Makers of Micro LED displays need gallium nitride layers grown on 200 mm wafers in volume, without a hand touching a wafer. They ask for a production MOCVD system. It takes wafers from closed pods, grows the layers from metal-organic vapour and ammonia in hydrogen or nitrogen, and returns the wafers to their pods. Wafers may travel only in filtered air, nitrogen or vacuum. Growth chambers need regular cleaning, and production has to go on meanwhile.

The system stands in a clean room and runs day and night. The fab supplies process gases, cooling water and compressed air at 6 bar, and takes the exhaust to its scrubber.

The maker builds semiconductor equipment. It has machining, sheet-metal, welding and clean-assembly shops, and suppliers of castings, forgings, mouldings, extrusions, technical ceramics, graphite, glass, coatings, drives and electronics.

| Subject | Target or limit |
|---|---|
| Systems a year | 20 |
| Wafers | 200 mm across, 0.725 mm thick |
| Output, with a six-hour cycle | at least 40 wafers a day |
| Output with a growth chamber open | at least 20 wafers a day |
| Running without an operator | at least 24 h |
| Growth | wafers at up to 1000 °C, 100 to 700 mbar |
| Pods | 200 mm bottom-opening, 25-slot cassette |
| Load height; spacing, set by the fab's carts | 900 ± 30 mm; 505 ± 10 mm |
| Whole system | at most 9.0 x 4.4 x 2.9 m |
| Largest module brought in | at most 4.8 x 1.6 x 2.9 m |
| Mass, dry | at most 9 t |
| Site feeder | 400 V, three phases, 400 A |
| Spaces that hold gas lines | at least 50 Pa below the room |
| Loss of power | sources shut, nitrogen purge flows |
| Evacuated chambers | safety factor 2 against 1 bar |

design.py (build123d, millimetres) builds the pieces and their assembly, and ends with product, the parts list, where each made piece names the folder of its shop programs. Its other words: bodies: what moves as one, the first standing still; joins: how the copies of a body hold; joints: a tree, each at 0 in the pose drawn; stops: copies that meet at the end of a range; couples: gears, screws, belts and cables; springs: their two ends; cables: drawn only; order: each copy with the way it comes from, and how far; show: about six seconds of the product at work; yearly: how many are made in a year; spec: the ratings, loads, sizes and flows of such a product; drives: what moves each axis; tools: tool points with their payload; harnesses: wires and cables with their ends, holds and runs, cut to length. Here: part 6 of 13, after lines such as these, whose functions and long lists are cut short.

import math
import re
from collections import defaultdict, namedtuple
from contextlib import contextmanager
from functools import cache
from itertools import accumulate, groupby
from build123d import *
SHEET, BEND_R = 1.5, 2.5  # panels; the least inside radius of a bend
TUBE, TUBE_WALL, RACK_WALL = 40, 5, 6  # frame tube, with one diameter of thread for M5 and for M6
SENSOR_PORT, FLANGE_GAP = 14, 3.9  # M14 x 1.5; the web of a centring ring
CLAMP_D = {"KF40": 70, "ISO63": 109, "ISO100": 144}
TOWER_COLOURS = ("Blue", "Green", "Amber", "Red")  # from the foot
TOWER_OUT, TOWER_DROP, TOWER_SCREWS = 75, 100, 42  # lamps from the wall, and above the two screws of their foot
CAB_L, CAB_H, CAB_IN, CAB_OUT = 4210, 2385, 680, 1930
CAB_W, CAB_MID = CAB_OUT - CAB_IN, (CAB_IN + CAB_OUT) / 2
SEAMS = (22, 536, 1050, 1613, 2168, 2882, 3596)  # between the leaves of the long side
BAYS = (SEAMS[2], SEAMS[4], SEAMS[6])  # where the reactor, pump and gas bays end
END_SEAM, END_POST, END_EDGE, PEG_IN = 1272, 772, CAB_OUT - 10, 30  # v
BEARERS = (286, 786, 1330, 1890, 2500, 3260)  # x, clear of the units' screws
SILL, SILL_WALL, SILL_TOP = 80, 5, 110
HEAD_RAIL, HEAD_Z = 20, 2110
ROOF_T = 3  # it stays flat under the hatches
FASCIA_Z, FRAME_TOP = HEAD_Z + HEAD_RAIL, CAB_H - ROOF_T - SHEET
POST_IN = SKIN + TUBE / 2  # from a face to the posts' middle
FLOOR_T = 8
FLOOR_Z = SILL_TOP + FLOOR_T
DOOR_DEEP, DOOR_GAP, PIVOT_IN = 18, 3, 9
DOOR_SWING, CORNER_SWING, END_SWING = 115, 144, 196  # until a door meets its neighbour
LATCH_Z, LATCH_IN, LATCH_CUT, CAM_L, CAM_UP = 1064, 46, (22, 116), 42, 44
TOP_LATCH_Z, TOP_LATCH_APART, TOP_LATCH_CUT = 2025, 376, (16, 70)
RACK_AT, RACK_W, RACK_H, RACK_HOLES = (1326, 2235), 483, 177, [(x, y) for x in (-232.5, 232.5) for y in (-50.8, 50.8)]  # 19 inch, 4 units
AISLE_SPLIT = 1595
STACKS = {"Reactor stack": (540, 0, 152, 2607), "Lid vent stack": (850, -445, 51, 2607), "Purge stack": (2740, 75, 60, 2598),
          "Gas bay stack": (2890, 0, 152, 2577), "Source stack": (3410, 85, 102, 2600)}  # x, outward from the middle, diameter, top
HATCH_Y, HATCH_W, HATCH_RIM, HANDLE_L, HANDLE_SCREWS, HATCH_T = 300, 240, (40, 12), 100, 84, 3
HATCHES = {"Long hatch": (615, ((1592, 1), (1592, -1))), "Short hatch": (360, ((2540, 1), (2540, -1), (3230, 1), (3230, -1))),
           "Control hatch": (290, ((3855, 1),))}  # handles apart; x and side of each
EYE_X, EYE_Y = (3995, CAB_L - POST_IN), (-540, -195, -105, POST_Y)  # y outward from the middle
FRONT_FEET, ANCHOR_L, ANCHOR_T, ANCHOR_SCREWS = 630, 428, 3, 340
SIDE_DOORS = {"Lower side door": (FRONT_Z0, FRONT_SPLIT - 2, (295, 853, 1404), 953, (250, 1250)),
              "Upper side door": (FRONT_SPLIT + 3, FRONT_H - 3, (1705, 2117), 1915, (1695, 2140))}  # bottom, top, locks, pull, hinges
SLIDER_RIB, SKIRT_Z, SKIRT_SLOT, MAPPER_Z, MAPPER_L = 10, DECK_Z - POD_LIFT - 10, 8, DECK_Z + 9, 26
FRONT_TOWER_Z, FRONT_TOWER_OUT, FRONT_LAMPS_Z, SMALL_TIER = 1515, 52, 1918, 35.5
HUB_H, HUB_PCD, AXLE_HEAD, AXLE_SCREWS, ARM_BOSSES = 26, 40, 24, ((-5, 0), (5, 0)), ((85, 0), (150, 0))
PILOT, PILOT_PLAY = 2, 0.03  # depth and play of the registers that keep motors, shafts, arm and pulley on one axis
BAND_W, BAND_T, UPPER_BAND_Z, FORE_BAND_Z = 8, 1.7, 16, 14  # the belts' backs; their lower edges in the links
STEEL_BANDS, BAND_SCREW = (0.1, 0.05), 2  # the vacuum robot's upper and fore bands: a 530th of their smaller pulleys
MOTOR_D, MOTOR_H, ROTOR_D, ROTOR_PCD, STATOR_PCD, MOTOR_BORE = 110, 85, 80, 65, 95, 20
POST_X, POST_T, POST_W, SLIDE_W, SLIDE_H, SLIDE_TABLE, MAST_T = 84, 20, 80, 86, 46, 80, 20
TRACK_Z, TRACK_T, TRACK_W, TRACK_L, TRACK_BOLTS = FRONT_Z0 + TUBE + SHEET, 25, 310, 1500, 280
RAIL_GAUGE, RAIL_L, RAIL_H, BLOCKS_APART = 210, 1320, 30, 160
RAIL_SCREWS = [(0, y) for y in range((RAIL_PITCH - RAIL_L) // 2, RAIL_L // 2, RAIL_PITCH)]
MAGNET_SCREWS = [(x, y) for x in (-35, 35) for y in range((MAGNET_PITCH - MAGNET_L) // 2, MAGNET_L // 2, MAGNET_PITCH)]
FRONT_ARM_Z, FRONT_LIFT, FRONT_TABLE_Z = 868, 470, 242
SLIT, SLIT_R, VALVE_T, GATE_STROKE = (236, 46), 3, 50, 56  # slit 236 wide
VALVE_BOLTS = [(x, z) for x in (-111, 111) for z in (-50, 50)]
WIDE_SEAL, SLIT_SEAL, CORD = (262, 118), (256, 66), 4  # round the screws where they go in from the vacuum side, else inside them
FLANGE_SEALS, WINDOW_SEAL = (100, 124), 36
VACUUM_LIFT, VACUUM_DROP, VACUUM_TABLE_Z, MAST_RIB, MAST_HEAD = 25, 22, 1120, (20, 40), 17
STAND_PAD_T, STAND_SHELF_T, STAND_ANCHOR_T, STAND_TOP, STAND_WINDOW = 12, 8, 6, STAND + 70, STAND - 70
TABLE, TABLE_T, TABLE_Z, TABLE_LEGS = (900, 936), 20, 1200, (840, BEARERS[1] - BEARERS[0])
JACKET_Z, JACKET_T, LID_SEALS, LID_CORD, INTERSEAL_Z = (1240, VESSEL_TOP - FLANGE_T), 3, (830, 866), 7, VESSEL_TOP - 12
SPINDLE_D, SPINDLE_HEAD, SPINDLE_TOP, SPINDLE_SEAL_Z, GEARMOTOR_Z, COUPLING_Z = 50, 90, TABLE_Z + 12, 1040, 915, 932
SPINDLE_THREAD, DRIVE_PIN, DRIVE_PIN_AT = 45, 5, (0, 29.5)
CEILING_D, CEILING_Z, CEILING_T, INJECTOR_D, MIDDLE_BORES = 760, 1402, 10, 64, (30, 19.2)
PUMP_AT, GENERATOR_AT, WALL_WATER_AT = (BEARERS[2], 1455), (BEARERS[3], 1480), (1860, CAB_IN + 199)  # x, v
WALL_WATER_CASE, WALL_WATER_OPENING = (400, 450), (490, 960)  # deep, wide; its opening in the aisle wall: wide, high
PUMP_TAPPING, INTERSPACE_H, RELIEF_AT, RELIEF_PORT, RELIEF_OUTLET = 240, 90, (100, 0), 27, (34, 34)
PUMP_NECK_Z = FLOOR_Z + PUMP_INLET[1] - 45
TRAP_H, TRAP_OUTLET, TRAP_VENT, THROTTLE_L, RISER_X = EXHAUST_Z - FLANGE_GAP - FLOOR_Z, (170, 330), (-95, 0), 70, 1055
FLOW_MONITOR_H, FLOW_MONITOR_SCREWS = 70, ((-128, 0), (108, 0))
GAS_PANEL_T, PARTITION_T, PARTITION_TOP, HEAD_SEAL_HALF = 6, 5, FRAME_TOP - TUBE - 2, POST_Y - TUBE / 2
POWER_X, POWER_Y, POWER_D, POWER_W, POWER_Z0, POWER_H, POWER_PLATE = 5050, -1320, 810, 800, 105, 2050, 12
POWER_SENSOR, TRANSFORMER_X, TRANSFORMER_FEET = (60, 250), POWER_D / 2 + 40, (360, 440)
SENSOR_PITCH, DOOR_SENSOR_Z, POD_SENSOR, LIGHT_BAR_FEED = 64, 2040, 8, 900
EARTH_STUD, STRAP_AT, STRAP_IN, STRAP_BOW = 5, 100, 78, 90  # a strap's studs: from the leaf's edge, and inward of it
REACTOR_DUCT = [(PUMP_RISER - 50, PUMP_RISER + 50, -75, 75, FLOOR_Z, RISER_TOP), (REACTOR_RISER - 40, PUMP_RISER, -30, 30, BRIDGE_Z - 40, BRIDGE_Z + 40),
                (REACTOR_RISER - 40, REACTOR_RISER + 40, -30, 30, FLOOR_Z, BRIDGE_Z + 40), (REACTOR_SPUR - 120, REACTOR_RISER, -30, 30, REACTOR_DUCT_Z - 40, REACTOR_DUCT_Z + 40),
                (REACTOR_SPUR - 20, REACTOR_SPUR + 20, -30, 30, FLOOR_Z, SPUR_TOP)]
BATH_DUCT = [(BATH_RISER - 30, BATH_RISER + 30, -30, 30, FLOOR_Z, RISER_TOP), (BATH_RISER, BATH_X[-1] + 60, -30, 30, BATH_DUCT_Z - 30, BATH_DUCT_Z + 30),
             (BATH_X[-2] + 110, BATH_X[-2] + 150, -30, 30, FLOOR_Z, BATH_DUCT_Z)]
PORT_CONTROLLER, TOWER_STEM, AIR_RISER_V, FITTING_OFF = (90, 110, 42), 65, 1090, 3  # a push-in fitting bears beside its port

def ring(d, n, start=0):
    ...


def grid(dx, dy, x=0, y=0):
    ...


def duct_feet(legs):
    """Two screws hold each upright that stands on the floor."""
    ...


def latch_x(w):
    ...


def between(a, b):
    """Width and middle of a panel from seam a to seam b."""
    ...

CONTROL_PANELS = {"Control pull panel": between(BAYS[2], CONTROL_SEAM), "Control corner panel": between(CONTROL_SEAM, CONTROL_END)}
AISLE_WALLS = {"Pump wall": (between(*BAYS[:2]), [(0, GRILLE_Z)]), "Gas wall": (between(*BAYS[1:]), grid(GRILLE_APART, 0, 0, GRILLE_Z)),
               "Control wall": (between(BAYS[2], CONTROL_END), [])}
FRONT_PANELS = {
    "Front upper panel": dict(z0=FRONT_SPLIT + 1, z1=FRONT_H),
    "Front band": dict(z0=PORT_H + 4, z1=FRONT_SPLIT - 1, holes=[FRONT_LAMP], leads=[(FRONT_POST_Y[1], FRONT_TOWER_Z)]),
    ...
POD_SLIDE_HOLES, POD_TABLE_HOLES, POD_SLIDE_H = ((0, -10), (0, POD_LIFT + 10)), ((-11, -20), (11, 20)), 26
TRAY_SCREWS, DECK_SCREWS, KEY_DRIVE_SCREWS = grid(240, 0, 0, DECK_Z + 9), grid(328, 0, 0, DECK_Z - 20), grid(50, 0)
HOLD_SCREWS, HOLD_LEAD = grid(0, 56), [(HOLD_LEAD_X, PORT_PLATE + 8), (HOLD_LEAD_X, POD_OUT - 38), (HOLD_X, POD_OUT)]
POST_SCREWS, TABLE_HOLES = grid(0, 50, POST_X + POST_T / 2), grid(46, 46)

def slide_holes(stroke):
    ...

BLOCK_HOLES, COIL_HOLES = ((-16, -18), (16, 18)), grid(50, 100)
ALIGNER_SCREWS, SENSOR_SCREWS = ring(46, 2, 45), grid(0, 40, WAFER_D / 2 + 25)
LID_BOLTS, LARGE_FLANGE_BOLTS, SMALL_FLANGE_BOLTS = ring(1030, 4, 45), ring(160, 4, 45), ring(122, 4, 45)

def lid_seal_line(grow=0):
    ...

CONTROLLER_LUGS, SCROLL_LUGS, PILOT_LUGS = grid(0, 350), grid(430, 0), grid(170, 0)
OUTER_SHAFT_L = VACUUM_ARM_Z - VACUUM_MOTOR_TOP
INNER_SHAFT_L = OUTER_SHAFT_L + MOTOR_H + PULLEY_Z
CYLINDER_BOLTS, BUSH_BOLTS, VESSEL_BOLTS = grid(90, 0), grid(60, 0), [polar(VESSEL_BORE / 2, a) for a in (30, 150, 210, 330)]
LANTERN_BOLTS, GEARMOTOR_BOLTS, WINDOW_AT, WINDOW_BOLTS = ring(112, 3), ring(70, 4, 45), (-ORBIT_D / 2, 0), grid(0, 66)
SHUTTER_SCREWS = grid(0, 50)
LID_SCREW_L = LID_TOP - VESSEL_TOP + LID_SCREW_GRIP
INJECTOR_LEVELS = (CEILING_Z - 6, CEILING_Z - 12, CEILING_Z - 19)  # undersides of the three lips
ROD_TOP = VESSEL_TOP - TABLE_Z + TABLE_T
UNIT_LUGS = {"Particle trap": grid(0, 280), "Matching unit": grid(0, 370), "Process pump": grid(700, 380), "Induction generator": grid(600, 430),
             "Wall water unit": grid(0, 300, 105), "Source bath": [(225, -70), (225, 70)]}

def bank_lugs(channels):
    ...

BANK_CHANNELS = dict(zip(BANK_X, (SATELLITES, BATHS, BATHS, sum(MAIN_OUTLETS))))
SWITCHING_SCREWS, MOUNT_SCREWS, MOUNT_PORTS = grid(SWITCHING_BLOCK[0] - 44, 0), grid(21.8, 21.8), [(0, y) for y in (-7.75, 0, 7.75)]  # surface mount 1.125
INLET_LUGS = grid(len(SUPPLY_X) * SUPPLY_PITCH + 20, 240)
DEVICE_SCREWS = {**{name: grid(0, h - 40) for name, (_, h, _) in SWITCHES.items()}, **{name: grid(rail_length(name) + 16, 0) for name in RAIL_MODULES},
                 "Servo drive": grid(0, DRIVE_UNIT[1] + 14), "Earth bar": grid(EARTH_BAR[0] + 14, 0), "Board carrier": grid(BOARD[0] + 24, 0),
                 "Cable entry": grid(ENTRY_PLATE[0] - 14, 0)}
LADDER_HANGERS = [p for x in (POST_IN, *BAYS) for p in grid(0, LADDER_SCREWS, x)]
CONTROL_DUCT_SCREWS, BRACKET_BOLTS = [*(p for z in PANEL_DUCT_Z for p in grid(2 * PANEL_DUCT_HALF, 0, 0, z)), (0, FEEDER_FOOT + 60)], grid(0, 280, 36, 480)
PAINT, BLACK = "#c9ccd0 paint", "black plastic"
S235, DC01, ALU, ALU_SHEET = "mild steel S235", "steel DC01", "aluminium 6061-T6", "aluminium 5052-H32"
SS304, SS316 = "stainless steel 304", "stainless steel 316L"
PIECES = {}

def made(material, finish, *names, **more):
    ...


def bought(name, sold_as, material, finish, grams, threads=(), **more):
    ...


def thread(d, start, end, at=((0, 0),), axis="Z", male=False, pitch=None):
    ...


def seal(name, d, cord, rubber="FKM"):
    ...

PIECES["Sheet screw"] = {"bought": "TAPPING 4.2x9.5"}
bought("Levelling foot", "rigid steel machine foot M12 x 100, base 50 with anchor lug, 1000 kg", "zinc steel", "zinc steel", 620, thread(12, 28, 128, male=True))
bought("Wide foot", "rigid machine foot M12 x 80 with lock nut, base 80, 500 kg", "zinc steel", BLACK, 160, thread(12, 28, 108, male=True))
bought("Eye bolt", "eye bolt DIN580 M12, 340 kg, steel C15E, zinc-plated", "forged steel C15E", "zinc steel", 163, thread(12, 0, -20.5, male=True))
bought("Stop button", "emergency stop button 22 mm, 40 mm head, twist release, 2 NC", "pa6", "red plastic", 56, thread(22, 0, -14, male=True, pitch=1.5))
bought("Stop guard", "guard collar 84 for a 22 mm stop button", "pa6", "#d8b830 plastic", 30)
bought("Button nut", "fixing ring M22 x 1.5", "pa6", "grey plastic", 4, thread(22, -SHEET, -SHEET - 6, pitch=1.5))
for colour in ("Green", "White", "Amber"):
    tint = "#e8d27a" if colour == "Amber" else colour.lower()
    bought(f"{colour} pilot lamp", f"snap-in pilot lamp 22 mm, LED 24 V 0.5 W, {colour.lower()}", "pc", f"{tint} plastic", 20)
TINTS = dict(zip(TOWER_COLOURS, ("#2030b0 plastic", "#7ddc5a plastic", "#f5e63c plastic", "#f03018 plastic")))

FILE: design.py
for colour, tint in TINTS.items():
    bought(f"{colour} tower tier", f"light tower tier 70 mm, LED 24 V 1 W, {colour.lower()}", "pc", tint, 70,
           thread(54, 0, -6, male=True, pitch=2) + thread(54, 55, 48, pitch=2))
bought("Tower cap", "light tower buzzer 70 mm, 24 V 1 W", "pc", "light grey plastic", 60, thread(54, 0, -6, male=True, pitch=2))
bought("Tower foot", "light tower wall foot 70 mm with M12 socket and captive screws", "pc", "light grey plastic", 110,
       thread(54, 0, -7, [(TOWER_OUT, 0)], pitch=2) + thread(4.2, 0, -5.5, grid(TOWER_SCREWS, 0, 0, -TOWER_DROP), "X", male=True, pitch=-1.4))

made(S235, PAINT, "Front sill", "Rear sill", "End sill", "Floor bearer", "Cabinet floor", "Cabinet post", "Rack post", "Door mullion", "Eye boss",
     "Service mullion", "Mullion spigot", "Top rail", "Top tie", "Lifting bar", "Head rail", "Aisle head rail", "End head rail", *HATCHES)

made(DC01, PAINT, *[f"{bay} door {hand}" for bay in ("Reactor", "Pump", "Gas", "End") for hand in ("left", "right")],
     "Reactor panel", "Pump panel", "End panel", "Slit wall", "Reactor wall", "Gas wall", "Control wall", "Rear wall", "Control lower panel", *CONTROL_PANELS,
     "Reactor fascia", "Front fascia", "Rear fascia", "Aisle fascia", "Pump roof", "Cable box", "Key plate",
     *[f"{sheet} {side}" for sheet in ("Pump wall", "Pump fascia", "Gas fascia", "Reactor roof", "Gas roof", "Control roof") for side in ("near", "far")])
bought("Hatch handle", "bridge handle 100 x 36 with two captive steel screws M4", "zinc", "black paint", 120,
       thread(4, 0, -HATCH_T - ROOF_T - 2, grid(HANDLE_SCREWS, 0), male=True))
made(SS304, "stainless", *STACKS, "Stack flange")
PIECES["Panel peg"] = {"bought": "ISO4026 M5x10"}
bought("Pivot screw", "shoulder screw 6 x 5, M5, with thread lock", SS304, "stainless", 5, thread(5, 0, -8, male=True))
bought("Pivot washer", "nylon thrust washer 6.2 x 12 x 3", "PA6", "white plastic", 0.3)
bought("Swing handle", "snap-in swing handle latch with cam 42", "PA6-GF30", BLACK, 90)
bought("Latch cam", "snap-in swing handle latch with cam 42", "zinc steel", "zinc steel", 70)
bought("Panel cam", "snap-in swing handle latch with cam 42", "zinc steel", "zinc steel", 58)
bought("Black finger pull", "snap-in finger pull 24 x 80, black", "ABS", BLACK, 15)
bought("Bright finger pull", "snap-in finger pull 24 x 80, chrome", "ABS", "chrome", 15)
bought("Key switch", "key switch 22 mm, 2 positions, 24 V", "zinc", "chrome", 60, thread(22, 0, -14, male=True, pitch=1.5))
bought("Light bar", "LED status bar 20 x 1028 on elastic foam tape, 24 V 5 W", "pc", "#1458b4 plastic", 70)
bought("Gas monitor", "20-channel sampling gas alarm monitor, 19 inch 4U, 230 V 60 W, with captive screws", "steel and electronics", "#2a2a2c paint", 7000,
       thread(4.2, 0, -6.5, RACK_HOLES, male=True, pitch=-1.4))
bought("Extraction gauge", "snap-in differential pressure gauge 0 to 250 Pa with switch, 24 V", "ABS", "#3c3c3e plastic", 500)
bought("Gas detector", "snap-in hydrogen and ammonia detector, 24 V 5 W", "ABS", "#3c3c3e plastic", 500)
bought("Flow indicator", "snap-in purge flow indicator, 24 V 2 W", "ABS", "#3c3c3e plastic", 250)
bought("Moisture meter", "snap-in trace moisture meter, 24 V 6 W", "ABS", "#3c3c3e plastic", 600)
bought("Flush pull", "snap-in flush pull 108 x 64", "ABS", BLACK, 35)
bought("Vent grille", "snap-in vent grille 504 x 114", "ABS", BLACK, 250)
bought("Cable grommet", "slit cable grommet for hole 32, cable 20", "rubber EPDM", "grey rubber", 12)
bought("Console grommet", "strain relief grommet for hole 10, cable 5", "rubber EPDM", "light grey rubber", 1.2)

made(S235, PAINT, "Front end post", "Front end rail", "Front end tie", "Port rail", "Port strut")
made(S235, PAINT, "Base bar", threads=thread(12, -TUBE / 2, TUBE / 2, grid(FRONT_FEET, 0)) + thread(8, TUBE / 2, -TUBE / 2, grid(TRACK_BOLTS, 0))
     + thread(8, -TUBE / 2, TUBE / 2, grid(ANCHOR_SCREWS, 0), "Y"))
made(DC01, PAINT, *FRONT_PANELS, *SIDE_DOORS, "Perforated floor", "Filter deck", "Front end back wall", "Front end side wall", "Front end roof", "Cable duct")
made(SS304, "stainless", "Anchor angle")
made(ALU, "aluminium", "Port plate", "Port deck", "Console bracket")
made(ALU, PAINT, "Console arm", "Console pole", "Monitor mount", "Monitor plate", "Keyboard knuckle")
made(ALU, "black anodised", "Port slider", "Pod tray", "Keyboard arm")
made(ALU_SHEET, "black anodised", "Pod skirt")
made(ALU_SHEET, PAINT, "Port apron", "Port cheek left", "Port cheek right", "Port head cover", "Port hood", "Keyboard tray")
PIECES["Console pin"] = {"bought": "ISO2338 10x50"}
bought("Fan filter unit", "clean-room fan and H14 filter box 875 x 575, 720 m3/h, 230 V 120 W", "galvanised steel sheet", "zinc steel", 22000)
bought("Door pull", "snap-in flush pull 88 x 136", "ABS", "#3c3c3e plastic", 50)
bought("Hinge pin half", "flagged weld-on barrel hinge 10 x 50", "steel", PAINT, 25)
bought("Hinge socket half", "flagged weld-on barrel hinge 10 x 50", "steel", PAINT, 20)
bought("Door lock", "snap-in quarter-turn lock 22, grip 62, cam 58", "PA6-GF30", BLACK, 12)
bought("Door lock cam", "snap-in quarter-turn lock 22, grip 62, cam 58", "zinc steel", "blackened steel", 80)
POD_SLIDE = "ball screw slide actuator 50, stroke 230, lead 4, stepper motor 24 V 0.4 N m with brake, encoder and field bus controller"
bought("Pod lift actuator", POD_SLIDE, "steel and aluminium", "steel", 1900, thread(5, 0, 8, POD_SLIDE_HOLES))
bought("Pod lift table", POD_SLIDE, "steel", "steel", 250, thread(4, POD_SLIDE_H, POD_SLIDE_H - 9, POD_TABLE_HOLES))
POD_LATCH = "SMIF latch actuator: geared DC motor 24 V 5 W, 1.5 N m, with two-pin key, end switches and captive screws"
bought("Pod latch motor", POD_LATCH, "steel and aluminium", "steel", 240, thread(4, 0, -7, KEY_DRIVE_SCREWS, male=True))
bought("Pod latch key", POD_LATCH, SS304, "stainless", 145)
HOLD_DOWN = "SMIF pod hold-down actuator: DC motor 24 V 1 W with self-locking worm, 0.1 N m, holds 150 N, with shell sensor, end switches and captive screws"
bought("Hold down case", HOLD_DOWN, "aluminium and steel", "black anodised", 65, thread(4, 0, -9, HOLD_SCREWS, male=True))
bought("Hold down finger", HOLD_DOWN, SS304, "blackened steel", 8)
bought("Port keypad", "self-adhesive keypad, four lit keys, 24 V", "pc", "#3c3c3e plastic", 30)
bought("Port foot", "self-adhesive rubber bumper 38 x 18", "rubber", "grey rubber", 20)
bought("Pod door", "200 mm SMIF pod door", "PC ESD", "#4a4a4c plastic", 500, prop=True)
bought("Pod shell", "200 mm SMIF pod shell", "PC ESD", "#4a4a4c plastic", 1200, prop=True)
bought("Cassette", "200 mm wafer cassette, 25 slots", "PEEK ESD", BLACK, 650, prop=True)
bought("Wafer", "silicon wafer 200 x 0.725", "crystal silicon", "#5a6cb0 paint", 53, prop=True)
bought("Monitor", "industrial monitor 530 x 390, VESA 100, 24 V 30 W", "ABS", "#3c3c3e plastic", 5000, thread(4, -36, -28, grid(100, 100), "X"))
bought("Keyboard", "sealed compact keyboard with touch pad, USB", "ABS", "#3c3c3e plastic", 250)
bought("Pole plug", "soft ribbed tube end cap 38 x 3", "rubber EPDM", "light grey rubber", 6)
bought("Small tower pole", "light tower body 40 mm on tube and wall foot, with M8 socket and captive screws", "pc", "light grey plastic", 220,
       thread(24, FRONT_LAMPS_Z - FRONT_TOWER_Z, FRONT_LAMPS_Z - FRONT_TOWER_Z - 7, [(FRONT_TOWER_OUT, 0)], pitch=2) + thread(5, 0, -11, grid(0, 64), "X", male=True))
for colour, tint in TINTS.items():
    bought(f"{colour} small tier", f"light tower tier 40 mm, LED 24 V 1 W, {colour.lower()}", "pc", tint, 25,
           thread(24, 0, -6, male=True, pitch=2) + thread(24, SMALL_TIER, SMALL_TIER - 7, pitch=2))

made(ALU, "aluminium", "Upper arm", "Forearm", "Shoulder pulley", "Vacuum shoulder pulley", "Turret", "Motor shelf", "Front lift post", "Front mast",
     "Rail plate", "Track carriage", "Aligner shelf")
made(ALU_SHEET, "aluminium", "Upper arm cover", "Forearm cover")
made(ALU, "black anodised", "Motor sleeve")
made(SS304, "stainless", "Hub pulley", "Elbow axle pulley", "Vacuum hub pulley", "Vacuum axle pulley", "Wrist axle", "Centre post")
made("ceramic Al2O3", "white", "Wafer blade")
made("PEEK", "#b8a888 plastic", "Aligner chuck")
PIECES["Chuck screw"] = {"bought": "ISO4026 M4x6", "material": SS304, "finish": "stainless"}
PIECES["Arm bearing inner"] = PIECES["Arm bearing outer"] = {"bought": "BEARING 6804"}  # those of the vacuum robot are filled with PFPE grease
bought("Upper band", "clean-room toothed belt 700-5M, 8 wide, steel cords", "rubber PU", "black rubber", 20, flexible=True)
bought("Fore band", "clean-room toothed belt 570-5M, 8 wide, steel cords", "rubber PU", "black rubber", 16, flexible=True)
for name, t, grams in zip(("Upper steel band", "Fore steel band"), STEEL_BANDS, (4.5, 2)):
    bought(name, f"pair of stainless drive bands {BAND_W / 2:g} x {t}, vacuum-cleaned, with welded end tabs and their vented screws", "stainless spring steel 301",
           "stainless", grams, flexible=True)
TORQUE_MOTOR = "torque motor 110 x 85, 3 N m, 500 rpm, hole 20, with absolute encoder"
bought("Torque motor stator", TORQUE_MOTOR, "aluminium and steel", "black paint", 2400, thread(5, 0, 7.5, ring(STATOR_PCD, 6)))
bought("Torque motor rotor", TORQUE_MOTOR, "steel", "nickel", 1600, thread(5, MOTOR_H, MOTOR_H - 7.5, ring(ROTOR_PCD, 6)))
LIFT_SLIDE = "ball screw slide actuator 86, lead 10, servo motor 0.4 kW 1.27 N m with brake 1.3 N m and encoder"
bought("Front lift actuator", LIFT_SLIDE, "steel and aluminium", "steel", 9500, thread(6, 0, 8, slide_holes(FRONT_LIFT)))
bought("Front lift table", LIFT_SLIDE, "steel", "steel", 1100, thread(6, SLIDE_H, SLIDE_H - 13, TABLE_HOLES))
TRACK_GUIDE = "profile rail and carriage 20, standard, 1320 long, 17.8 kN, with its screws"
bought("Track rail", TRACK_GUIDE, "bearing steel", "ground steel", 3010, thread(5, 0, -11, RAIL_SCREWS, male=True))
bought("Track block", TRACK_GUIDE, "bearing steel", "ground steel", 300, thread(5, RAIL_H, RAIL_H - 6, grid(32, 36)))
TRACK_MOTOR = "linear motor 210 N, peak 450 N, coil 146 x 77, track 1248 with its screws, with encoder"
bought("Magnet track", TRACK_MOTOR, "steel and NdFeB magnet", "nickel", 5160, thread(5, 0, -11.5, MAGNET_SCREWS, male=True))
bought("Track motor coil", TRACK_MOTOR, "steel, copper and epoxy", "black", 1500, thread(5, 40, 33, COIL_HOLES))
bought("Track buffer", "steel-cored end stop post 30 x 45, M8", "steel and polyurethane", "black rubber", 90, thread(8, 0, -20, male=True))
ALIGNER_MOTOR = "AC servo motor 40 flange, 0.1 kW, 0.32 N m, flatted shaft, with encoder"
bought("Aligner motor", ALIGNER_MOTOR, "aluminium and steel", "black paint", 430, thread(4, 0, 7, ALIGNER_SCREWS, male=True))
bought("Aligner motor shaft", ALIGNER_MOTOR, "steel C45", "steel", 32)
bought("Edge sensor", "through-beam line sensor in a fork, 24 V 2 W", "aluminium", "black anodised", 160, thread(4, 0, -7, SENSOR_SCREWS, male=True))
bought("Mapping sensor", "reflective laser wafer mapping sensor M8 x 1, range 10 to 50, 24 V 0.5 W", SS304, "stainless", 9,
       thread(POD_SENSOR, 0, MAPPER_L, male=True, pitch=1))

made(ALU, "aluminium", "Transfer chamber", "Transfer lid", "Load lock", "Lock lid", "Cooling chamber", "Cooler lid", "Ring pedestal", "Vacuum mast",
     "Vacuum lift post", "Fork holder")
made(S235, PAINT, "Stand pad", threads=thread(12, 0, 12))
made(S235, PAINT, "Stand leg", "Stand rail", "Stand top", "Stand shelf", "Stand anchor")
made(SS316, "stainless", "Seal plate", "Lift bellows", "Bellows flange")
made("quartz glass", "clear", "Wafer pin")
made("quartz glass", "white", "Heat shield", "Disc hub")
made("ceramic Al2O3", "white", "Ring fork")
seal("Small flange seal", FLANGE_SEALS[0], CORD, "FFKM")  # under the injector, it meets ammonia
seal("Large flange seal", FLANGE_SEALS[1], CORD)
for name, length in (("Transfer lid seal", round(lid_seal_line().wire().length)), ("Lock lid seal", 1429), ("Cooler lid seal", 1097),
                     ("Valve seal", 733), ("Tunnel seal", 617)):
    bought(name, f"O-ring, cord {CORD}, {length} round, FKM", "rubber FKM", "black rubber", round(0.023 * length))
SLIT_VALVE = "wafer slit valve 46 x 236 with air actuator and end switches"
bought("Slit valve", SLIT_VALVE, "aluminium", "aluminium", 6880, thread(8, 0, 9, VALVE_BOLTS) + thread(8, VALVE_T, VALVE_T - 9, VALVE_BOLTS))
bought("Slit gate", SLIT_VALVE, "aluminium", "aluminium", 1111)
VACUUM_SLIDE = LIFT_SLIDE.replace("lead 10", "lead 5")  # it holds 1000 N of air pressure on the bellows
bought("Vacuum lift actuator", VACUUM_SLIDE, "steel and aluminium", "steel", 3900, thread(6, 0, 8, slide_holes(VACUUM_LIFT)))
bought("Vacuum lift table", VACUUM_SLIDE, "steel", "steel", 1100, thread(6, SLIDE_H, SLIDE_H - 13, TABLE_HOLES))
COAXIAL_SEAL = "coaxial magnetic-fluid rotary feedthrough with bearings, shafts 50 and 19"
bought("Coaxial seal housing", COAXIAL_SEAL, SS304, "stainless", 3400)
bought("Coaxial outer shaft", COAXIAL_SEAL, "stainless steel 17-4PH", "stainless", 3600, thread(5, OUTER_SHAFT_L, OUTER_SHAFT_L - 10, ring(ROTOR_PCD, 3)))
bought("Coaxial inner shaft", COAXIAL_SEAL, "stainless steel 17-4PH", "stainless", 780,
       thread(4, -PILOT, 12 - PILOT, AXLE_SCREWS) + thread(4, INNER_SHAFT_L, INNER_SHAFT_L - 12, AXLE_SCREWS))
bought("Robot controller", "eight-axis servo controller for the wafer robots, 230 V 2 kW", "steel and electronics", "#1e1e20 paint", 28000,
       thread(8, 0, -STAND_SHELF_T, CONTROLLER_LUGS, male=True))
bought("Scroll pump", "oil-free scroll vacuum pump 35 m3/h, inlet KF40, 230 V 520 W", "aluminium and cast iron", "dark grey paint", 47600,
       thread(8, 0, -STAND_SHELF_T, SCROLL_LUGS, male=True))
made(SS304, "stainless", "Roughing adapter", "Service block")
for size, rubber, ring_grams, clamp_grams in (("KF40", "FKM", 20, 45), ("ISO63", "FFKM", 50, 130), ("ISO100", "EPDM", 75, 170)):  # no FKM in ammonia
    bought(f"{size} ring", f"flange seal {size}: {rubber} ring on a stainless carrier", SS304, "stainless", ring_grams)
    bought(f"{size} clamp", f"half shell of a V-clamp for {size} flanges, with its bolt", "aluminium", "aluminium", clamp_grams,
           thread(6, -1, -9, [(CLAMP_D[size] / 2 + 8, 0)], "Y", male=True) + thread(6, 1, 9, [(-CLAMP_D[size] / 2 - 8, 0)], "Y"))
ANGLE_VALVE = "vacuum angle valve KF40 with air cylinder actuator, spring to shut, bulkhead flange and captive screws"
bought("Roughing valve", ANGLE_VALVE, "aluminium", "aluminium", 1150, thread(5, 0, 8, ring(62, 6), male=True))
bought("Roughing poppet", ANGLE_VALVE, SS316, "stainless", 170)
SENSOR_THREAD = thread(SENSOR_PORT, 0, 12, male=True, pitch=1.5)
bought("Vacuum gauge", "Pirani and piezo vacuum gauge, 0.001 to 1200 mbar, sealed end M14 x 1.5, 24 V 1 W", SS304, "black anodised", 170, SENSOR_THREAD)
bought("Vent valve", "solenoid vent valve with diffuser, normally shut, sealed end M14 x 1.5, 24 V 4 W", SS304, "stainless", 260, SENSOR_THREAD)
bought("Vent regulator", "nitrogen pressure regulator, 7 to 0.3 bar, with filter and restrictor 200 slm, two outlets, sealed end M14 x 1.5",
       SS316, "stainless", 620, SENSOR_THREAD)
bought("Pilot terminal", "valve terminal, six solenoid pilots, 6 bar, field bus, 24 V 6 W, with captive screws", "aluminium", "aluminium", 900,
       thread(5, 0, -GAS_PANEL_T, PILOT_LUGS, male=True))

made(S235, PAINT, "Reactor leg", "Reactor table")
made(SS316, "stainless", "Vessel base", "Vessel wall", "Water jacket", "Exhaust bow", "Exhaust nozzle", "Slit tunnel", "Tunnel flange", "Tunnel collar",
     "Base water cover", "Reactor lid", "Lid water cover", "Injector middle tube", "Injector inner tube")
made(SS316, "stainless", "Injector body", threads=thread(INJECTOR_D, INJECTOR_LEVELS[0], CEILING_Z + 4, male=True, pitch=1.5))
made(SS316, "stainless", "Spindle", threads=thread(SPINDLE_THREAD, SPINDLE_SEAL_Z - 22, SPINDLE_SEAL_Z + 0.5, male=True, pitch=1.5))
made("molybdenum", "steel", "Ceiling nut", threads=thread(INJECTOR_D, CEILING_Z, INJECTOR_LEVELS[0], pitch=1.5))
made("graphite", "#55585c graphite", "Exhaust collector", "Slit shutter", "Planet disc", "Gas plate", "Cover star", "Satellite", "Carrier ring",
     "Ceiling")  # coated with silicon carbide
made("ceramic Al2O3", "white", "Coil support")
made("copper OFHC", "copper", "Inner coil", "Outer coil")
made(ALU, "aluminium", "Drive lantern")
seal("Inner lid seal", LID_SEALS[0], LID_CORD, "FFKM")
seal("Outer lid seal", LID_SEALS[1], LID_CORD)
seal("Window seal", WINDOW_SEAL, CORD, "FFKM")
bought("Coil feedthrough", "RF vacuum feedthrough for tube 12: alumina sleeve brazed into a stainless gland M24 x 1.5, with its seals, 2 kV", "ceramic Al2O3", "white", 150,
       thread(24, 0, 28, male=True, pitch=1.5))
SPINDLE_SEAL = "water-cooled magnetic-fluid seal with bearings, hollow shaft 50 with drive pin and seven FKM bore seals, six gas channels and captive screws"
bought("Spindle seal housing", SPINDLE_SEAL, SS304, "stainless", 12000,
       thread(6, SPINDLE_SEAL_Z, SPINDLE_SEAL_Z + 14, LANTERN_BOLTS) + thread(6, TABLE_Z, TABLE_Z + 9, LARGE_FLANGE_BOLTS, male=True))
bought("Spindle seal rotor", SPINDLE_SEAL, "stainless steel 17-4PH", "stainless", 2300)
bought("Spindle nut", "slotted shaft lock nut M45 x 1.5 with locking screw", "steel", "steel", 120, thread(SPINDLE_THREAD, 0, -10, pitch=1.5))
bought("Spindle coupling", "metal bellows shaft coupling with clamp hubs, 30 N m, bores 16 and 19", "aluminium and stainless steel", "aluminium", 300)
GEARMOTOR = "servo gearmotor 0.4 kW with absolute encoder and planetary gearbox 20:1, backlash 3 arcmin, 24 N m at the output, with captive screws"
bought("Disc gearmotor", GEARMOTOR, "aluminium and steel", "black paint", 2800, thread(5, 0, 12, GEARMOTOR_BOLTS, male=True))
bought("Disc gearmotor shaft", GEARMOTOR, "steel", "steel", 135)
bought("Optical head", "pyrometer and reflectometer head with sealed, purged quartz window, 24 V 15 W, with captive screws", "aluminium", "black anodised", 1200,
       thread(6, 0, -9, WINDOW_BOLTS, male=True))
LID_CYLINDER = "electric ball screw cylinder, stroke 400, lead 5, gear 3:1, servo motor 0.4 kW with brake, 3000 N, with captive screws"
bought("Lid cylinder", LID_CYLINDER, "aluminium and steel", "aluminium", 7500, thread(10, 0, TABLE_T, CYLINDER_BOLTS, male=True))
bought("Lid cylinder rod", LID_CYLINDER, "steel", "chrome", 1900, thread(12, ROD_TOP, ROD_TOP - 26))
bought("Lid guide rod", "hardened ground shaft 30 h6, one end tapped M12", "bearing steel", "ground steel", 3550, thread(12, ROD_TOP, ROD_TOP - 26))
bought("Lid guide bush", "long ball bush 30 x 45 x 123 with two-hole flange and captive screws", "bearing steel", "steel", 700,
       thread(6, 0, -10, BUSH_BOLTS, male=True))

made(ALU, "aluminium", "Gas panel")
made("galvanised steel DX51D", "zinc steel", "Control plate", "Switchgear plate")
made(S235, PAINT, "Power base", "Power roof", "Floor bracket")
made(DC01, PAINT, "Power side near", "Power side far", "Power back", "Power door")
bought("Process pump", "water-cooled dry vacuum pump with Roots stage, 1200 m3/h, inlet ISO-K100, exhaust check valve, 400 V 7 kW",
       "painted steel cabinet, cast iron pump", "white paint", 332000)
bought("Particle trap", "vacuum particle trap 250 with mesh element, inlet ISO-K63, outlet ISO-K100", SS304, "stainless", 24000)
bought("Induction generator", "water-cooled induction generator, 400 V 80 kW, 20 kHz", "steel, copper and electronics", "light grey paint", 180000)
bought("Matching unit", "water-cooled matching transformer and capacitor bank, 80 kW, 20 kHz", "copper, ferrite and aluminium", "aluminium", 60000)
bought("Wall water unit", "water temperature control unit, 60 C, 75 l/min, cooling 80 kW, 400 V 10 kW, on rollers, with self-sealing hose couplings",
       "stainless steel and copper", "light grey paint", 90000)
bought("Source bath", "cooling and heating bath 4 l, -10 to 60 C, 230 V 600 W", "stainless steel and copper", "white paint", 26000)
for name, lugs in UNIT_LUGS.items():
    PIECES[name]["threads"] = thread(8, 0, -FLOOR_T, lugs, male=True)
PIECES["Particle trap"]["threads"] += thread(RELIEF_PORT, TRAP_H - 60, TRAP_H - 72, [RELIEF_AT], pitch=2)
PIECES["Process pump"]["threads"] += thread(SENSOR_PORT, PUMP_NECK_Z - FLOOR_Z, PUMP_NECK_Z - FLOOR_Z - 15, [(PUMP_TAPPING, 0)], pitch=1.5)
bought("Bubbler", "metal-organic bubbler 1.8 l with two hand valves, a cross-purge valve and face seals 1/4", SS316, "stainless", 4500)
bought("Reactor gauge", "capacitance gauge 1333 mbar, sealed end M14 x 1.5, 24 V 1 W", SS316, "stainless", 420, SENSOR_THREAD)
bought("Light pipe", "sapphire light-pipe pyrometer, 400 to 1300 C, with limit contact, sealed end M14 x 1.5, 24 V 2 W", SS316, "stainless", 150, SENSOR_THREAD)
bought("Relief valve", "spring relief check valve, bore 20, opens at 70 mbar, FFKM seat, sealed end M27 x 2", SS316, "stainless", 650,
       thread(RELIEF_PORT, 0, -12, male=True, pitch=2))
bought("Interspace monitor", "solenoid shut-off valve with piezo vacuum gauge and limit contact, sealed end M14 x 1.5, 24 V 5 W", SS316, "stainless", 520, SENSOR_THREAD)
SHUTTER_DRIVE = ("bellows-sealed linear actuator, stroke 48, 100 N, stepper motor 24 V 10 W with self-locking lead screw and end switches, "
                 "dowelled flange with FFKM seal and captive screws")
bought("Shutter drive", SHUTTER_DRIVE, SS316, "stainless", 940, thread(6, 0, 10, SHUTTER_SCREWS, male=True))
bought("Shutter rod", SHUTTER_DRIVE, "molybdenum", "steel", 150)
bought("Tunnel bellows", "rectangular vacuum bellows 250 x 60, 60 long, with weld ends and two M10 tie rods with lock nuts", SS316, "stainless", 1240)
PIECES["Lid screw"] = {"bought": f"ISO4762 M12x{LID_SCREW_L}", "material": SS316, "finish": "silver"}
bought("Water flow monitor", "block of six water flow and temperature switches with balancing valves, 24 V 6 W, with seals and captive screws", "brass", "nickel", 3200,
       thread(5, 0, -8, FLOW_MONITOR_SCREWS, male=True))
THROTTLE = "sealing butterfly control and isolation valve ISO-K100, FFKM seat, shuts on loss of power, with geared stepper motor 2.5 N m, encoder and pressure controller, 24 V 40 W"
bought("Throttle valve", THROTTLE, SS316, "stainless", 4600)
bought("Throttle vane", THROTTLE, SS316, "stainless", 280)
for side in ("near", "far"):
    bought(f"Foreline hose {side}", "vacuum bellows hose ISO-K100, 1300 long", SS316, "stainless", 2200, flexible=True)
    made(SS316, "stainless", f"Supply manifold {side}")
bought("Inlet valve bank", "four gas inlet sticks 1/2 on one base: lockable hand valves, nitrogen purge valves with check valves, regulators 3 bar, gauges, with captive screws",
       SS316, "stainless", 16000, thread(5, 0, -PARTITION_T, INLET_LUGS, male=True))
for name, sold_as, sides in (("Main flow bank", "fourteen-channel mass flow controller to 100 slm", (" near", " far")),
                             ("Source flow bank", "five-channel mass flow controller to 1 slm", (" near", " far")),
                             ("Source pressure bank", "five-channel back-pressure controller to 2 bar", ("",)),
                             ("Satellite flow bank", "six-channel mass flow controller to 2 slm", ("",))):
    for side in sides:
        bought(name + side, f"{sold_as}, with filters, shut-off valves and captive screws, field bus, 24 V {5 * BANK_CHANNELS[name]} W", SS316, "stainless",
               2400 * BANK_CHANNELS[name], thread(5, 0, -GAS_PANEL_T, bank_lugs(BANK_CHANNELS[name]), male=True))
bought("Switching valve", "surface mount gas part 1.125, three-port valve, air to open, with C-seals and captive screws", SS316, "stainless", 230,
       thread(4, 0, -7, MOUNT_SCREWS, male=True))
made(SS316, "stainless", "Run vent manifold")
made(SS304, "stainless", "Water manifold")
made(S235, PAINT, "Gas bay partition", "Line comb")
made("rubber EPDM", "black rubber", "Comb grommet", "Partition grommet", "Ladder grommet", "Head strip")
bought("Power display", "snap-in power meter with 7 inch touch screen, 24 V 10 W", "ABS", "#2a2a2c plastic", 900)
bought("Levelling castor", "levelling castor with pad, wheel 50, stem M12, 250 kg", "aluminium", "light grey paint", 900, thread(12, POWER_Z0, POWER_Z0 + 15, male=True))
bought("Power gland", "nickel-plated gland M32 x 1.5 for cable 21", "brass", "nickel", 130, thread(32, 0, -12, male=True, pitch=1.5))
bought("Transformer", "three-phase dry transformer 400 V to 230 V, 40 kVA", "steel and copper", "dark grey paint", 250000,
       thread(12, 0, -POWER_PLATE, grid(*TRANSFORMER_FEET), male=True))
made("FR4", "green plastic", "Interlock board")
for name, sold_as, material, finish, grams in (
        ("Main breaker", "moulded-case breaker 3-pole 400 A 50 kA, 400 V, undervoltage release 24 V, remote operator 400 V", "polyester and copper", "grey plastic", 8800),
        ("Branch breaker", "moulded-case breaker 3-pole 160 A 36 kA, 400 V", "polyester and copper", "grey plastic", 2200),
        ("Transformer breaker", "moulded-case breaker 3-pole 80 A 25 kA, 400 V", "polyester and copper", "grey plastic", 1100),
        ("Isolator", "switch-disconnector 3-pole 160 A, 400 V, lockable", "polyester and copper", "grey plastic", 1900),
        ("Heat contactor", "contactor 3-pole 150 A, 400 V, coil 24 V DC 5 W", "polyester and copper", "#3c3c3e plastic", 3500),
        ("Distribution rail", "fitted rail: three breakers 3-pole C32, two-pole fuse holder gG 4 A 100 kA, power supply 400 V to 24 V 5 A", "PA6 and copper",
         "light grey plastic", 1900),
        ("Protection rail", "fitted rail: two motor breakers 16 A, contactor 25 A with coil 24 V, seven breakers C10", "PA6 and copper", "light grey plastic", 2100),
        ("Controller rail", "PLC station on its rail: power supply 24 V 20 A, CPU with field bus, digital and analogue modules", "PC-ABS and electronics",
         "#3c3c3e plastic", 2300),
        ("Terminal rail", "terminal strip on its rail, three tiers, 216 ways to 4, 6 and 16 mm2 with bridges and fuse terminals, 400 V", "PA6 and copper", "grey plastic", 1900),
        ("Servo drive", "three-axis servo drive, 3 x 0.4 kW, 230 V, with safe torque off", "aluminium and electronics", "#2a2a2c plastic", 3000),
        ("Earth bar", "earth terminal bar, six ways to 120 mm2", "brass", "brass", 650),
        ("Cable entry", "split gas-tight multi-cable gland plate 350 x 60", "PA6-GF30", BLACK, 380),
        ("Board carrier", "snap-in carrier for a circuit board 160 x 64", "PA6", "light grey plastic", 100)):
    bought(name, sold_as + ", with captive screws", material, finish, grams, thread(5, 0, -PARTITION_T, DEVICE_SCREWS[name], male=True))
POST_THREADS = thread(5, 0, -TUBE_WALL, grid(0, SENSOR_PITCH), male=True)
bought("Twin door sensor", "inductive door interlock switch with two heads, 24 V 1 W, with captive screws", "PBT-GF30", "yellow plastic", 220, POST_THREADS)
bought("Door sensor", "inductive door interlock switch, 24 V 0.5 W, with captive screws", "PBT-GF30", "yellow plastic", 60, POST_THREADS)
bought("Front end box", "field bus I/O and junction box with power supply 24 V 10 A, with captive screws", "aluminium and electronics", "light grey paint", 2500,
       POST_THREADS)
bought("Pod sensor", "capacitive proximity switch M8 x 1 with lock nut, 24 V 0.3 W", SS304, "stainless", 16, thread(POD_SENSOR, 0, -22.5, male=True, pitch=1))
bought("Control duct", "slotted wiring duct 60 x 100 and 100 x 100 with cover, 6.1 m cut to length, with tie mounts and screws", "PVC", "grey plastic", 5200,
       thread(5, 0, -PARTITION_T, CONTROL_DUCT_SCREWS, "X", male=True))
for name, legs, length, grams in (("Reactor duct", REACTOR_DUCT, 5.2, 15000), ("Bath duct", BATH_DUCT, 3.8, 7500)):
    bought(name, f"steel cable trunking with cover, {length} m cut to length, with tees, feet, edge strip and screws", "galvanised steel sheet", "zinc steel", grams,
           thread(8, FLOOR_Z, SILL_TOP, duct_feet(legs), male=True))
made(ALU_SHEET, "aluminium", "Cable bracket")
bought("Cable ladder", "cable ladder 320 x 60, 3.6 m, slotted rungs, with hangers and captive screws", "galvanised steel sheet", "zinc steel", 9500,
       thread(5, 0, -TUBE_WALL, LADDER_HANGERS, male=True))

# ---------------------------------------------------------------- places, in the order of assembly
PLACES, BODIES = defaultdict(list), defaultdict(list, frame=[])
JOINS, JOINTS, STOPS, COUPLES, DRIVES, TOOLS, SPRINGS, CABLES, MATES, FLOWS = ([] for _ in range(10))
STRAPS = {}  # each leaf that is earthed: its copy, the place under its stud, the way its lugs point, and the height of its flange
STEPS = [[]]  # the order, then the groups that are being built aside
UP, DOWN, FORE, AFT = (0, 0, 1), (0, 0, -1), (-1, 0, 0), (1, 0, 0)
FLIP = Rot(180, 0, 0)


def point(at, x=0, y=0, z=0):
    return [round(c, 3) for c in (at * Pos(x, y, z)).position]


def heading(at, way=UP):
    return [round(c, 6) for c in (at * Pos(*way)).position - at.position]


def facing(x, y, z, nx, ny):
    """The place of something on an upright face that looks along (nx, ny): its y points up, its z outward."""
    return Plane((x, y, z), x_dir=(-ny, nx, 0), z_dir=(nx, ny, 0)).location


def copy_of(name, at, body="frame", **joins):
    """One more copy of a piece; joins are given as weld=copy, press=[copies] and so on."""
    PLACES[name].append(at)
    copy = f"{name}-{len(PLACES[name])}"
    if body != "frame":
        BODIES[body].append(copy)
    for how, others in joins.items():
        JOINS.extend([copy, other, how] for other in ([others] if isinstance(others, str) else others))
    return copy


def latest(name):
    return f"{name}-{len(PLACES[name])}"


def step(copies, at, way=UP, travel=60):
    """The copies come from 'way', as seen from the place 'at'; a list of moves is a path."""
    if isinstance(way, list):
        STEPS[-1].append({"put": list(copies), "path": [heading(at, move) for move in way]})
    else:
        STEPS[-1].append({"put": list(copies), "from": heading(at, way), "travel": travel})


def fit(name, at, body="frame", way=UP, travel=60, **joins):
    copy = copy_of(name, at, body, **joins)
    step([copy], at, way, travel)
    return copy


def fit_all(name, places, body="frame", way=UP, travel=60, **joins):
    copies = [copy_of(name, at, body, **joins) for at in places]
    step(copies, places[0], way, travel)
    return copies


def fit_unit(fixed, moving, at, on, body, way=UP, travel=60, shift=Pos(), **joins):
    """The two parts of a bought unit go in together."""
    copies = [copy_of(fixed, at, on, **joins), copy_of(moving, at * shift, body)]
    step(copies, at, way, travel)
    return copies


def screws(d, length, at, holes, body="frame", kind="Cap", via=None, singly=False, vented=False, locked=False):
    """Screws whose heads bear on the plane z = 0 of 'at'; via is the way by which they reach their axis.

    Those of drives and guides are locked. In vacuum, which bears no thread lock, they are dry, and vented if their hole is blind.
    """
    name, size = f"{kind} screw M{d}x{length}", f"{'ISO4762' if kind == 'Cap' else 'ISO7380'} M{d}x{length}"
    name = "Vented " + name[0].lower() + name[1:] if vented else name + ", thread lock" * locked
    PIECES[name] = {"bought": size, "material": SS304, "finish": "stainless"}
    for batch in [[p] for p in holes] if singly else [holes]:
        fit_all(name, [at * Pos(*p) for p in batch], body, [(0, 0, length + 1), *via] if via else UP, length + 1)


def sheet_screws(at, holes, body="frame", via=None):
    return fit_all("Sheet screw", [at * Pos(*p) for p in holes], body, [(0, 0, 11), *via] if via else UP, 11)

@contextmanager
def aside(name, at, way=UP, travel=60):
    """What is fitted inside is built on the bench, and goes on as one."""
    STEPS.append([])
    yield
    steps = STEPS.pop()
    STEPS[-1].append({"group": name, "steps": steps})
    step(["@" + name], at, way, travel)


def joint(name, kind, on, at, axis=UP, span=None, **more):
    """A joint that moves the body of the same name."""
    JOINTS.append({"name": name, "type": kind, "on": on, "moves": name, "at": point(at), "axis": heading(at, axis), **more})
    if span:
        JOINTS[-1]["range"] = [round(v, 2) for v in span]


def drive(name, by, rated, peak, speed, brake=False):
    DRIVES.append({"joint": name, "by": by, "rated": rated, "peak": peak, "speed": speed, "brake": brake})


def bent(d, corners, body="frame", radius=0):
    """The points of a line that runs straight from corner to corner, with bends of three diameters or more."""
    corners = [Vector(*p) for p in corners]
    ways = [(b - a).normalized() for a, b in zip(corners, corners[1:])]
    points = [(corners[0], ways[0])]
    for corner, before, after in zip(corners[1:], ways, ways[1:]):
        back = max(radius, 3.1 * d) * math.tan(math.radians(before.get_angle(after)) / 2)
        points += [(corner - before * back, before), (corner + after * back, after)] if back > 0.01 else [(corner, after)]
    points.append((corners[-1], ways[-1]))
    return [[body, [round(c, 2) for c in p], [round(c, 4) for c in way]] for p, way in points]


def line(d, *corners, finish="stainless", then=()):
    """A tube or hose; 'then' is its end on a body that moves."""
    CABLES.append({"d": d, "finish": finish, "through": [*bent(d, corners), *then]})


def flow(of, bar, inlet, outlet, clear):
    FLOWS.append({"of": of, "bar": bar, "in": inlet, "out": outlet, "bore": clear})


WATER_HOSE = "black rubber"


def fit_clamp(size, at, flanges, way=lambda shell: (0, 1, 0)):
    """'way' gives each shell's way in."""
    for shell in (at, at * Rot(0, 0, 180)):
        fit(f"{size} clamp", shell, way=way(shell), travel=CLAMP_D[size] / 2 + 12, clamp=flanges)


def fit_stop_button(at, body="frame"):
    fit("Stop guard", at, body)
    fit("Stop button", at, body, travel=90)
    fit("Button nut", at, body, DOWN, 100)


def fit_tower(wall, body="frame", buzzer=False):
    """A signal tower whose foot is screwed to the middle of 'wall'."""
    at = wall * Plane((0, TOWER_DROP, 0), x_dir=(0, 0, 1), z_dir=(0, 1, 0)).location
    fit("Tower foot", at, body, AFT, TOWER_STEM + 20)
    for k, colour in enumerate(TOWER_COLOURS):
        fit(f"{colour} tower tier", at * Pos(TOWER_OUT, 0, 55 * k), body, travel=20)
    if buzzer:
        fit("Tower cap", at * Pos(TOWER_OUT, 0, 55 * len(TOWER_COLOURS)), body, travel=20)


SIDES, HANDS = {-1: "near", 1: "far"}, {-1: "left", 1: "right"}


def long_face(s, v, x):
    """A place at floor level on the outer or the aisle face of cabinet s."""
    return facing(x, s * v, 0, 0, s if v == CAB_OUT else -s)


def end_face(s, x, v):
    return facing(x, s * v, 0, 1 if x else -1, 0)


def at_end(x, v):
    """The rear end is the front end turned round: its door is on the aisle side."""
    return v if x < CAB_L / 2 else 2 * CAB_MID - v


def looking_down(face, z):
    """The plane at height z in a panel, seen from above: x as in the panel, y inward."""
    return face * Pos(0, z, 0) * Rot(-90, 0, 0)


def looking_up(face, z):
    return face * Pos(0, z, 0) * Rot(90, 0, 180)


def build_cabinet_frame(s):
    """The weldment, without its feet. Gives the bearers, the floor, the posts by their (x, v), and the head rail."""
    y, z = s * CAB_MID, SILL_TOP - SILL / 2
    turns = {0: Rot(0, 0, 0) if s > 0 else FLIP, CAB_L: Rot(0, 0, 180) if s > 0 else Rot(0, 180, 0)}
    front = fit("End sill", Pos(SILL / 2, y, z) * turns[0])
    sills = {}
    for side in (-1, 1):
        last, at = front, Pos(0, y + side * (CAB_W - SILL) / 2, z) * (FLIP if side > 0 else Pos())
        for name in ("Front sill", "Rear sill"):
            last = sills[side * s, name] = fit(name, at, way=(0, -1, 0), travel=100, weld=last)
    rear = fit("End sill", Pos(CAB_L - SILL / 2, y, z) * turns[CAB_L], way=FORE, travel=100, weld=[sills[o, "Rear sill"] for o in (-1, 1)])

    def under(x, outward):
        return sills[outward, "Front sill" if x <= BAYS[1] else "Rear sill"]

    bearers = [fit("Floor bearer", Pos(x, y, z), travel=100, weld=[under(x, -1), under(x, 1)]) for x in BEARERS]
    floor = fit("Cabinet floor", Pos(0, y, SILL_TOP) if s > 0 else Pos(0, y, FLOOR_Z) * FLIP, way=(0, 0, s), weld=[front, rear, *sills.values(), *bearers])
    outer, inner, posts = CAB_OUT - POST_IN, CAB_IN + POST_IN, {}
    for x, end_sill in ((POST_IN, front), (CAB_L - POST_IN, rear)):
        for v in [at_end(x, v) for v in (END_POST, END_SEAM, outer)]:
            posts[x, v] = fit("Cabinet post", Pos(x, s * v, 0) * Rot(0, 0, 90), weld=end_sill)
    for v, stations in ((outer, SEAMS[2:]), (inner, BAYS)):
        for x in stations:
            tapped = x == BAYS[2] or (x, v) == (BAYS[1], inner)
            name = "Rack post" if tapped else "Door mullion" if x == SEAMS[5] else "Cabinet post"
            posts[x, v] = fit(name, Pos(x, s * v, 0), weld=under(x, 1 if v == outer else -1))
    top = FRAME_TOP - TUBE / 2
    rails = [fit("Top rail", Pos(0, s * v, top), weld=[p for (x, w), p in posts.items() if w == v and x != SEAMS[5]]) for v in (outer, inner)]
    fit_all("Eye boss", [Pos(x, s * outer, FRAME_TOP) for x in EYE_X], weld=rails[0])
    for x in (POST_IN, *BAYS, *EYE_X):
        across = Pos(x, y, top + SHEET * (x == EYE_X[0])) * Rot(0, 0, 90 - 90 * s)
        fit("Lifting bar" if x in EYE_X else "Top tie", across, weld=rails + [p for (u, v), p in posts.items() if u == x and inner < v < outer])
    heads = {}
    for name, v, face, end in (("Head rail", outer, CAB_OUT, BAYS[2]), ("Aisle head rail", inner, CAB_IN, BAYS[0])):
        at = Pos(0, s * face, HEAD_Z + HEAD_RAIL / 2) * (FLIP if s * (face - v) > 0 else Pos())
        heads[face] = fit(name, at, way=(0, -1, 0), weld=[p for (x, w), p in posts.items() if w == v and x <= end])
    for x, turn in turns.items():
        fit("End head rail", Pos(x, y, HEAD_Z + HEAD_RAIL / 2) * turn, way=FORE, weld=[p for (u, _), p in posts.items() if abs(u - x) == POST_IN])
    fit("Mullion spigot", Pos(SEAMS[1], s * outer, SILL_TOP), way=[(0, 0, 5), (0, 100 * s, 0)], weld=under(SEAMS[1], 1))
    posts[SEAMS[1], outer] = fit("Service mullion", Pos(SEAMS[1], s * outer, 0) * Rot(0, 0, 90 - 90 * s), way=[(0, 0, 14), (0, -80, 0), (0, 0, CAB_H)])
    screws(6, 16, facing(SEAMS[1], s * (outer + TUBE / 2 - TUBE_WALL), HEAD_Z + HEAD_RAIL / 2, 0, -s), [(0, 0)])
    return bearers, floor, posts, heads[CAB_OUT]


def hang_door(name, body, face, w, hand, post, swing=DOOR_SWING, foot=SILL_TOP, head=HEAD_Z):
    """hand is -1 for a door that is pivoted on its left, 1 on its right."""
    sill_top = looking_down(face, foot) * Pos(hand * (w / 2 - PIVOT_IN), PIVOT_IN)
    handle = face * Pos(-hand * latch_x(w), LATCH_Z, 0)
    spindle = handle * Pos(0, CAM_UP, 0) * Rot(0, 0, 90 + 90 * hand)
    fit("Pivot washer", sill_top, travel=10)
    leaf = fit(name, face, body)
    fit("Pivot screw", sill_top, way=[(0, 0, 20), (-hand * 80, 0, 0), (0, 100, 0)])
    fit("Pivot screw", sill_top * Pos(0, 0, head - foot) * FLIP, way=[(0, 0, 20), (-hand * 80, 0, 0), (0, -100, 0)])
    fit("Swing handle", handle, body, snap=leaf)
    fit("Latch cam", spindle, body + " latch", DOWN, 80)
    joint(body, "hinge", "frame", sill_top, (0, 0, hand), (0, swing), after={body + " latch": 90}, holds_by="hand")
    joint(body + " latch", "hinge", body, spindle, (0, 0, hand), (0, 90), holds_by="hand")  # the lever locks it when folded in
    STOPS.append({"joint": body, "at": 0, "between": [leaf, post]})
    STRAPS[body] = leaf, sill_top * Pos(-hand * STRAP_AT, 0), hand, DOOR_GAP + SHEET
    return leaf


def stand_panel(s, name, face, w, cams, pulls=None, peg_in=PIVOT_IN):
    """cams: the sides to which the left and the right cam point."""
    fit_all("Panel peg", [looking_down(face, SILL_TOP + 5) * Pos(*p) for p in grid(w - 2 * peg_in, 0, 0, PIVOT_IN)], travel=12)
    leaf = fit(name, face, way=[(0, 5.5, 0), (0, 0, 60)])
    STRAPS[f"{SIDES[s]} {name.lower()}"] = leaf, looking_down(face, SILL_TOP) * Pos(s * (STRAP_AT - w / 2), PIVOT_IN), -s, SHEET
    handles = [face * Pos(side * latch_x(w), LATCH_Z, 0) for side in (-1, 1)]
    fit_all("Swing handle", handles, snap=leaf)
    for handle, toward in zip(handles, cams):
        spindle = handle * Pos(0, CAM_UP, 0)
        fit("Panel cam", spindle * Rot(0, 0, 90 - 90 * toward), way=DOWN, travel=80)
        STEPS[-1][-1]["turn"] = {"at": point(spindle), "axis": heading(spindle), "angle": -90 * toward}
    if pulls:
        fit_all(pulls, [face * Pos(*p) for p in grid(TOP_LATCH_APART, 0, 0, TOP_LATCH_Z)], snap=leaf)


def screw_wall(face, w, z0=None, z1=None, inset=PIVOT_IN):
    """Its screws come down through the open roof and round the posts."""
    for z, plane, upward in ((z0 and z0 + SHEET, looking_down, 1), (z1 and z1 - SHEET, looking_up, -1)):
        for side in (-1, 1) if z else ():
            via = [(-130 * side, 0, 0), (0, 32, 0), (0, 0, upward * (HEAD_Z - 50 - z)), (0, 60, 0), (0, 0, 400 * upward)]
            screws(5, 10, plane(face, z), [(side * (w / 2 - inset), PIVOT_IN)], kind="Button", via=via)


def close_aisle_side(s):
    w, x = between(SEAMS[0], BAYS[0])
    face = long_face(s, CAB_IN, x)
    fit("Slit wall", face, travel=200)
    screw_wall(face, w, z0=SILL_TOP)
    fit("Reactor wall", face)
    screw_wall(face, w, z1=HEAD_Z)
    for side in (-1, 1):
        sheet_screws(looking_down(face, AISLE_SPLIT + SHEET), [(side * (w / 2 - PIVOT_IN), PIVOT_IN)], via=[(-80 * side, 0, 0), (0, 90, 0), (0, 0, 850)])
    fit("Aisle fascia", face, travel=80)
    for name, ((w, x), grilles) in AISLE_WALLS.items():
        face = long_face(s, CAB_IN, x)
        wall = fit(name if name in PIECES else f"{name} {SIDES[s]}", face, travel=80)
        screw_wall(face, w, SILL_TOP)
        if grilles:
            fit_all("Vent grille", [face * Pos(*p) for p in grilles], snap=wall)
    fit("Wall water unit", standing(s, *WALL_WATER_AT), way=[(0, 0, 10), (WALL_WATER_CASE[0] + 20, 0, 0)])
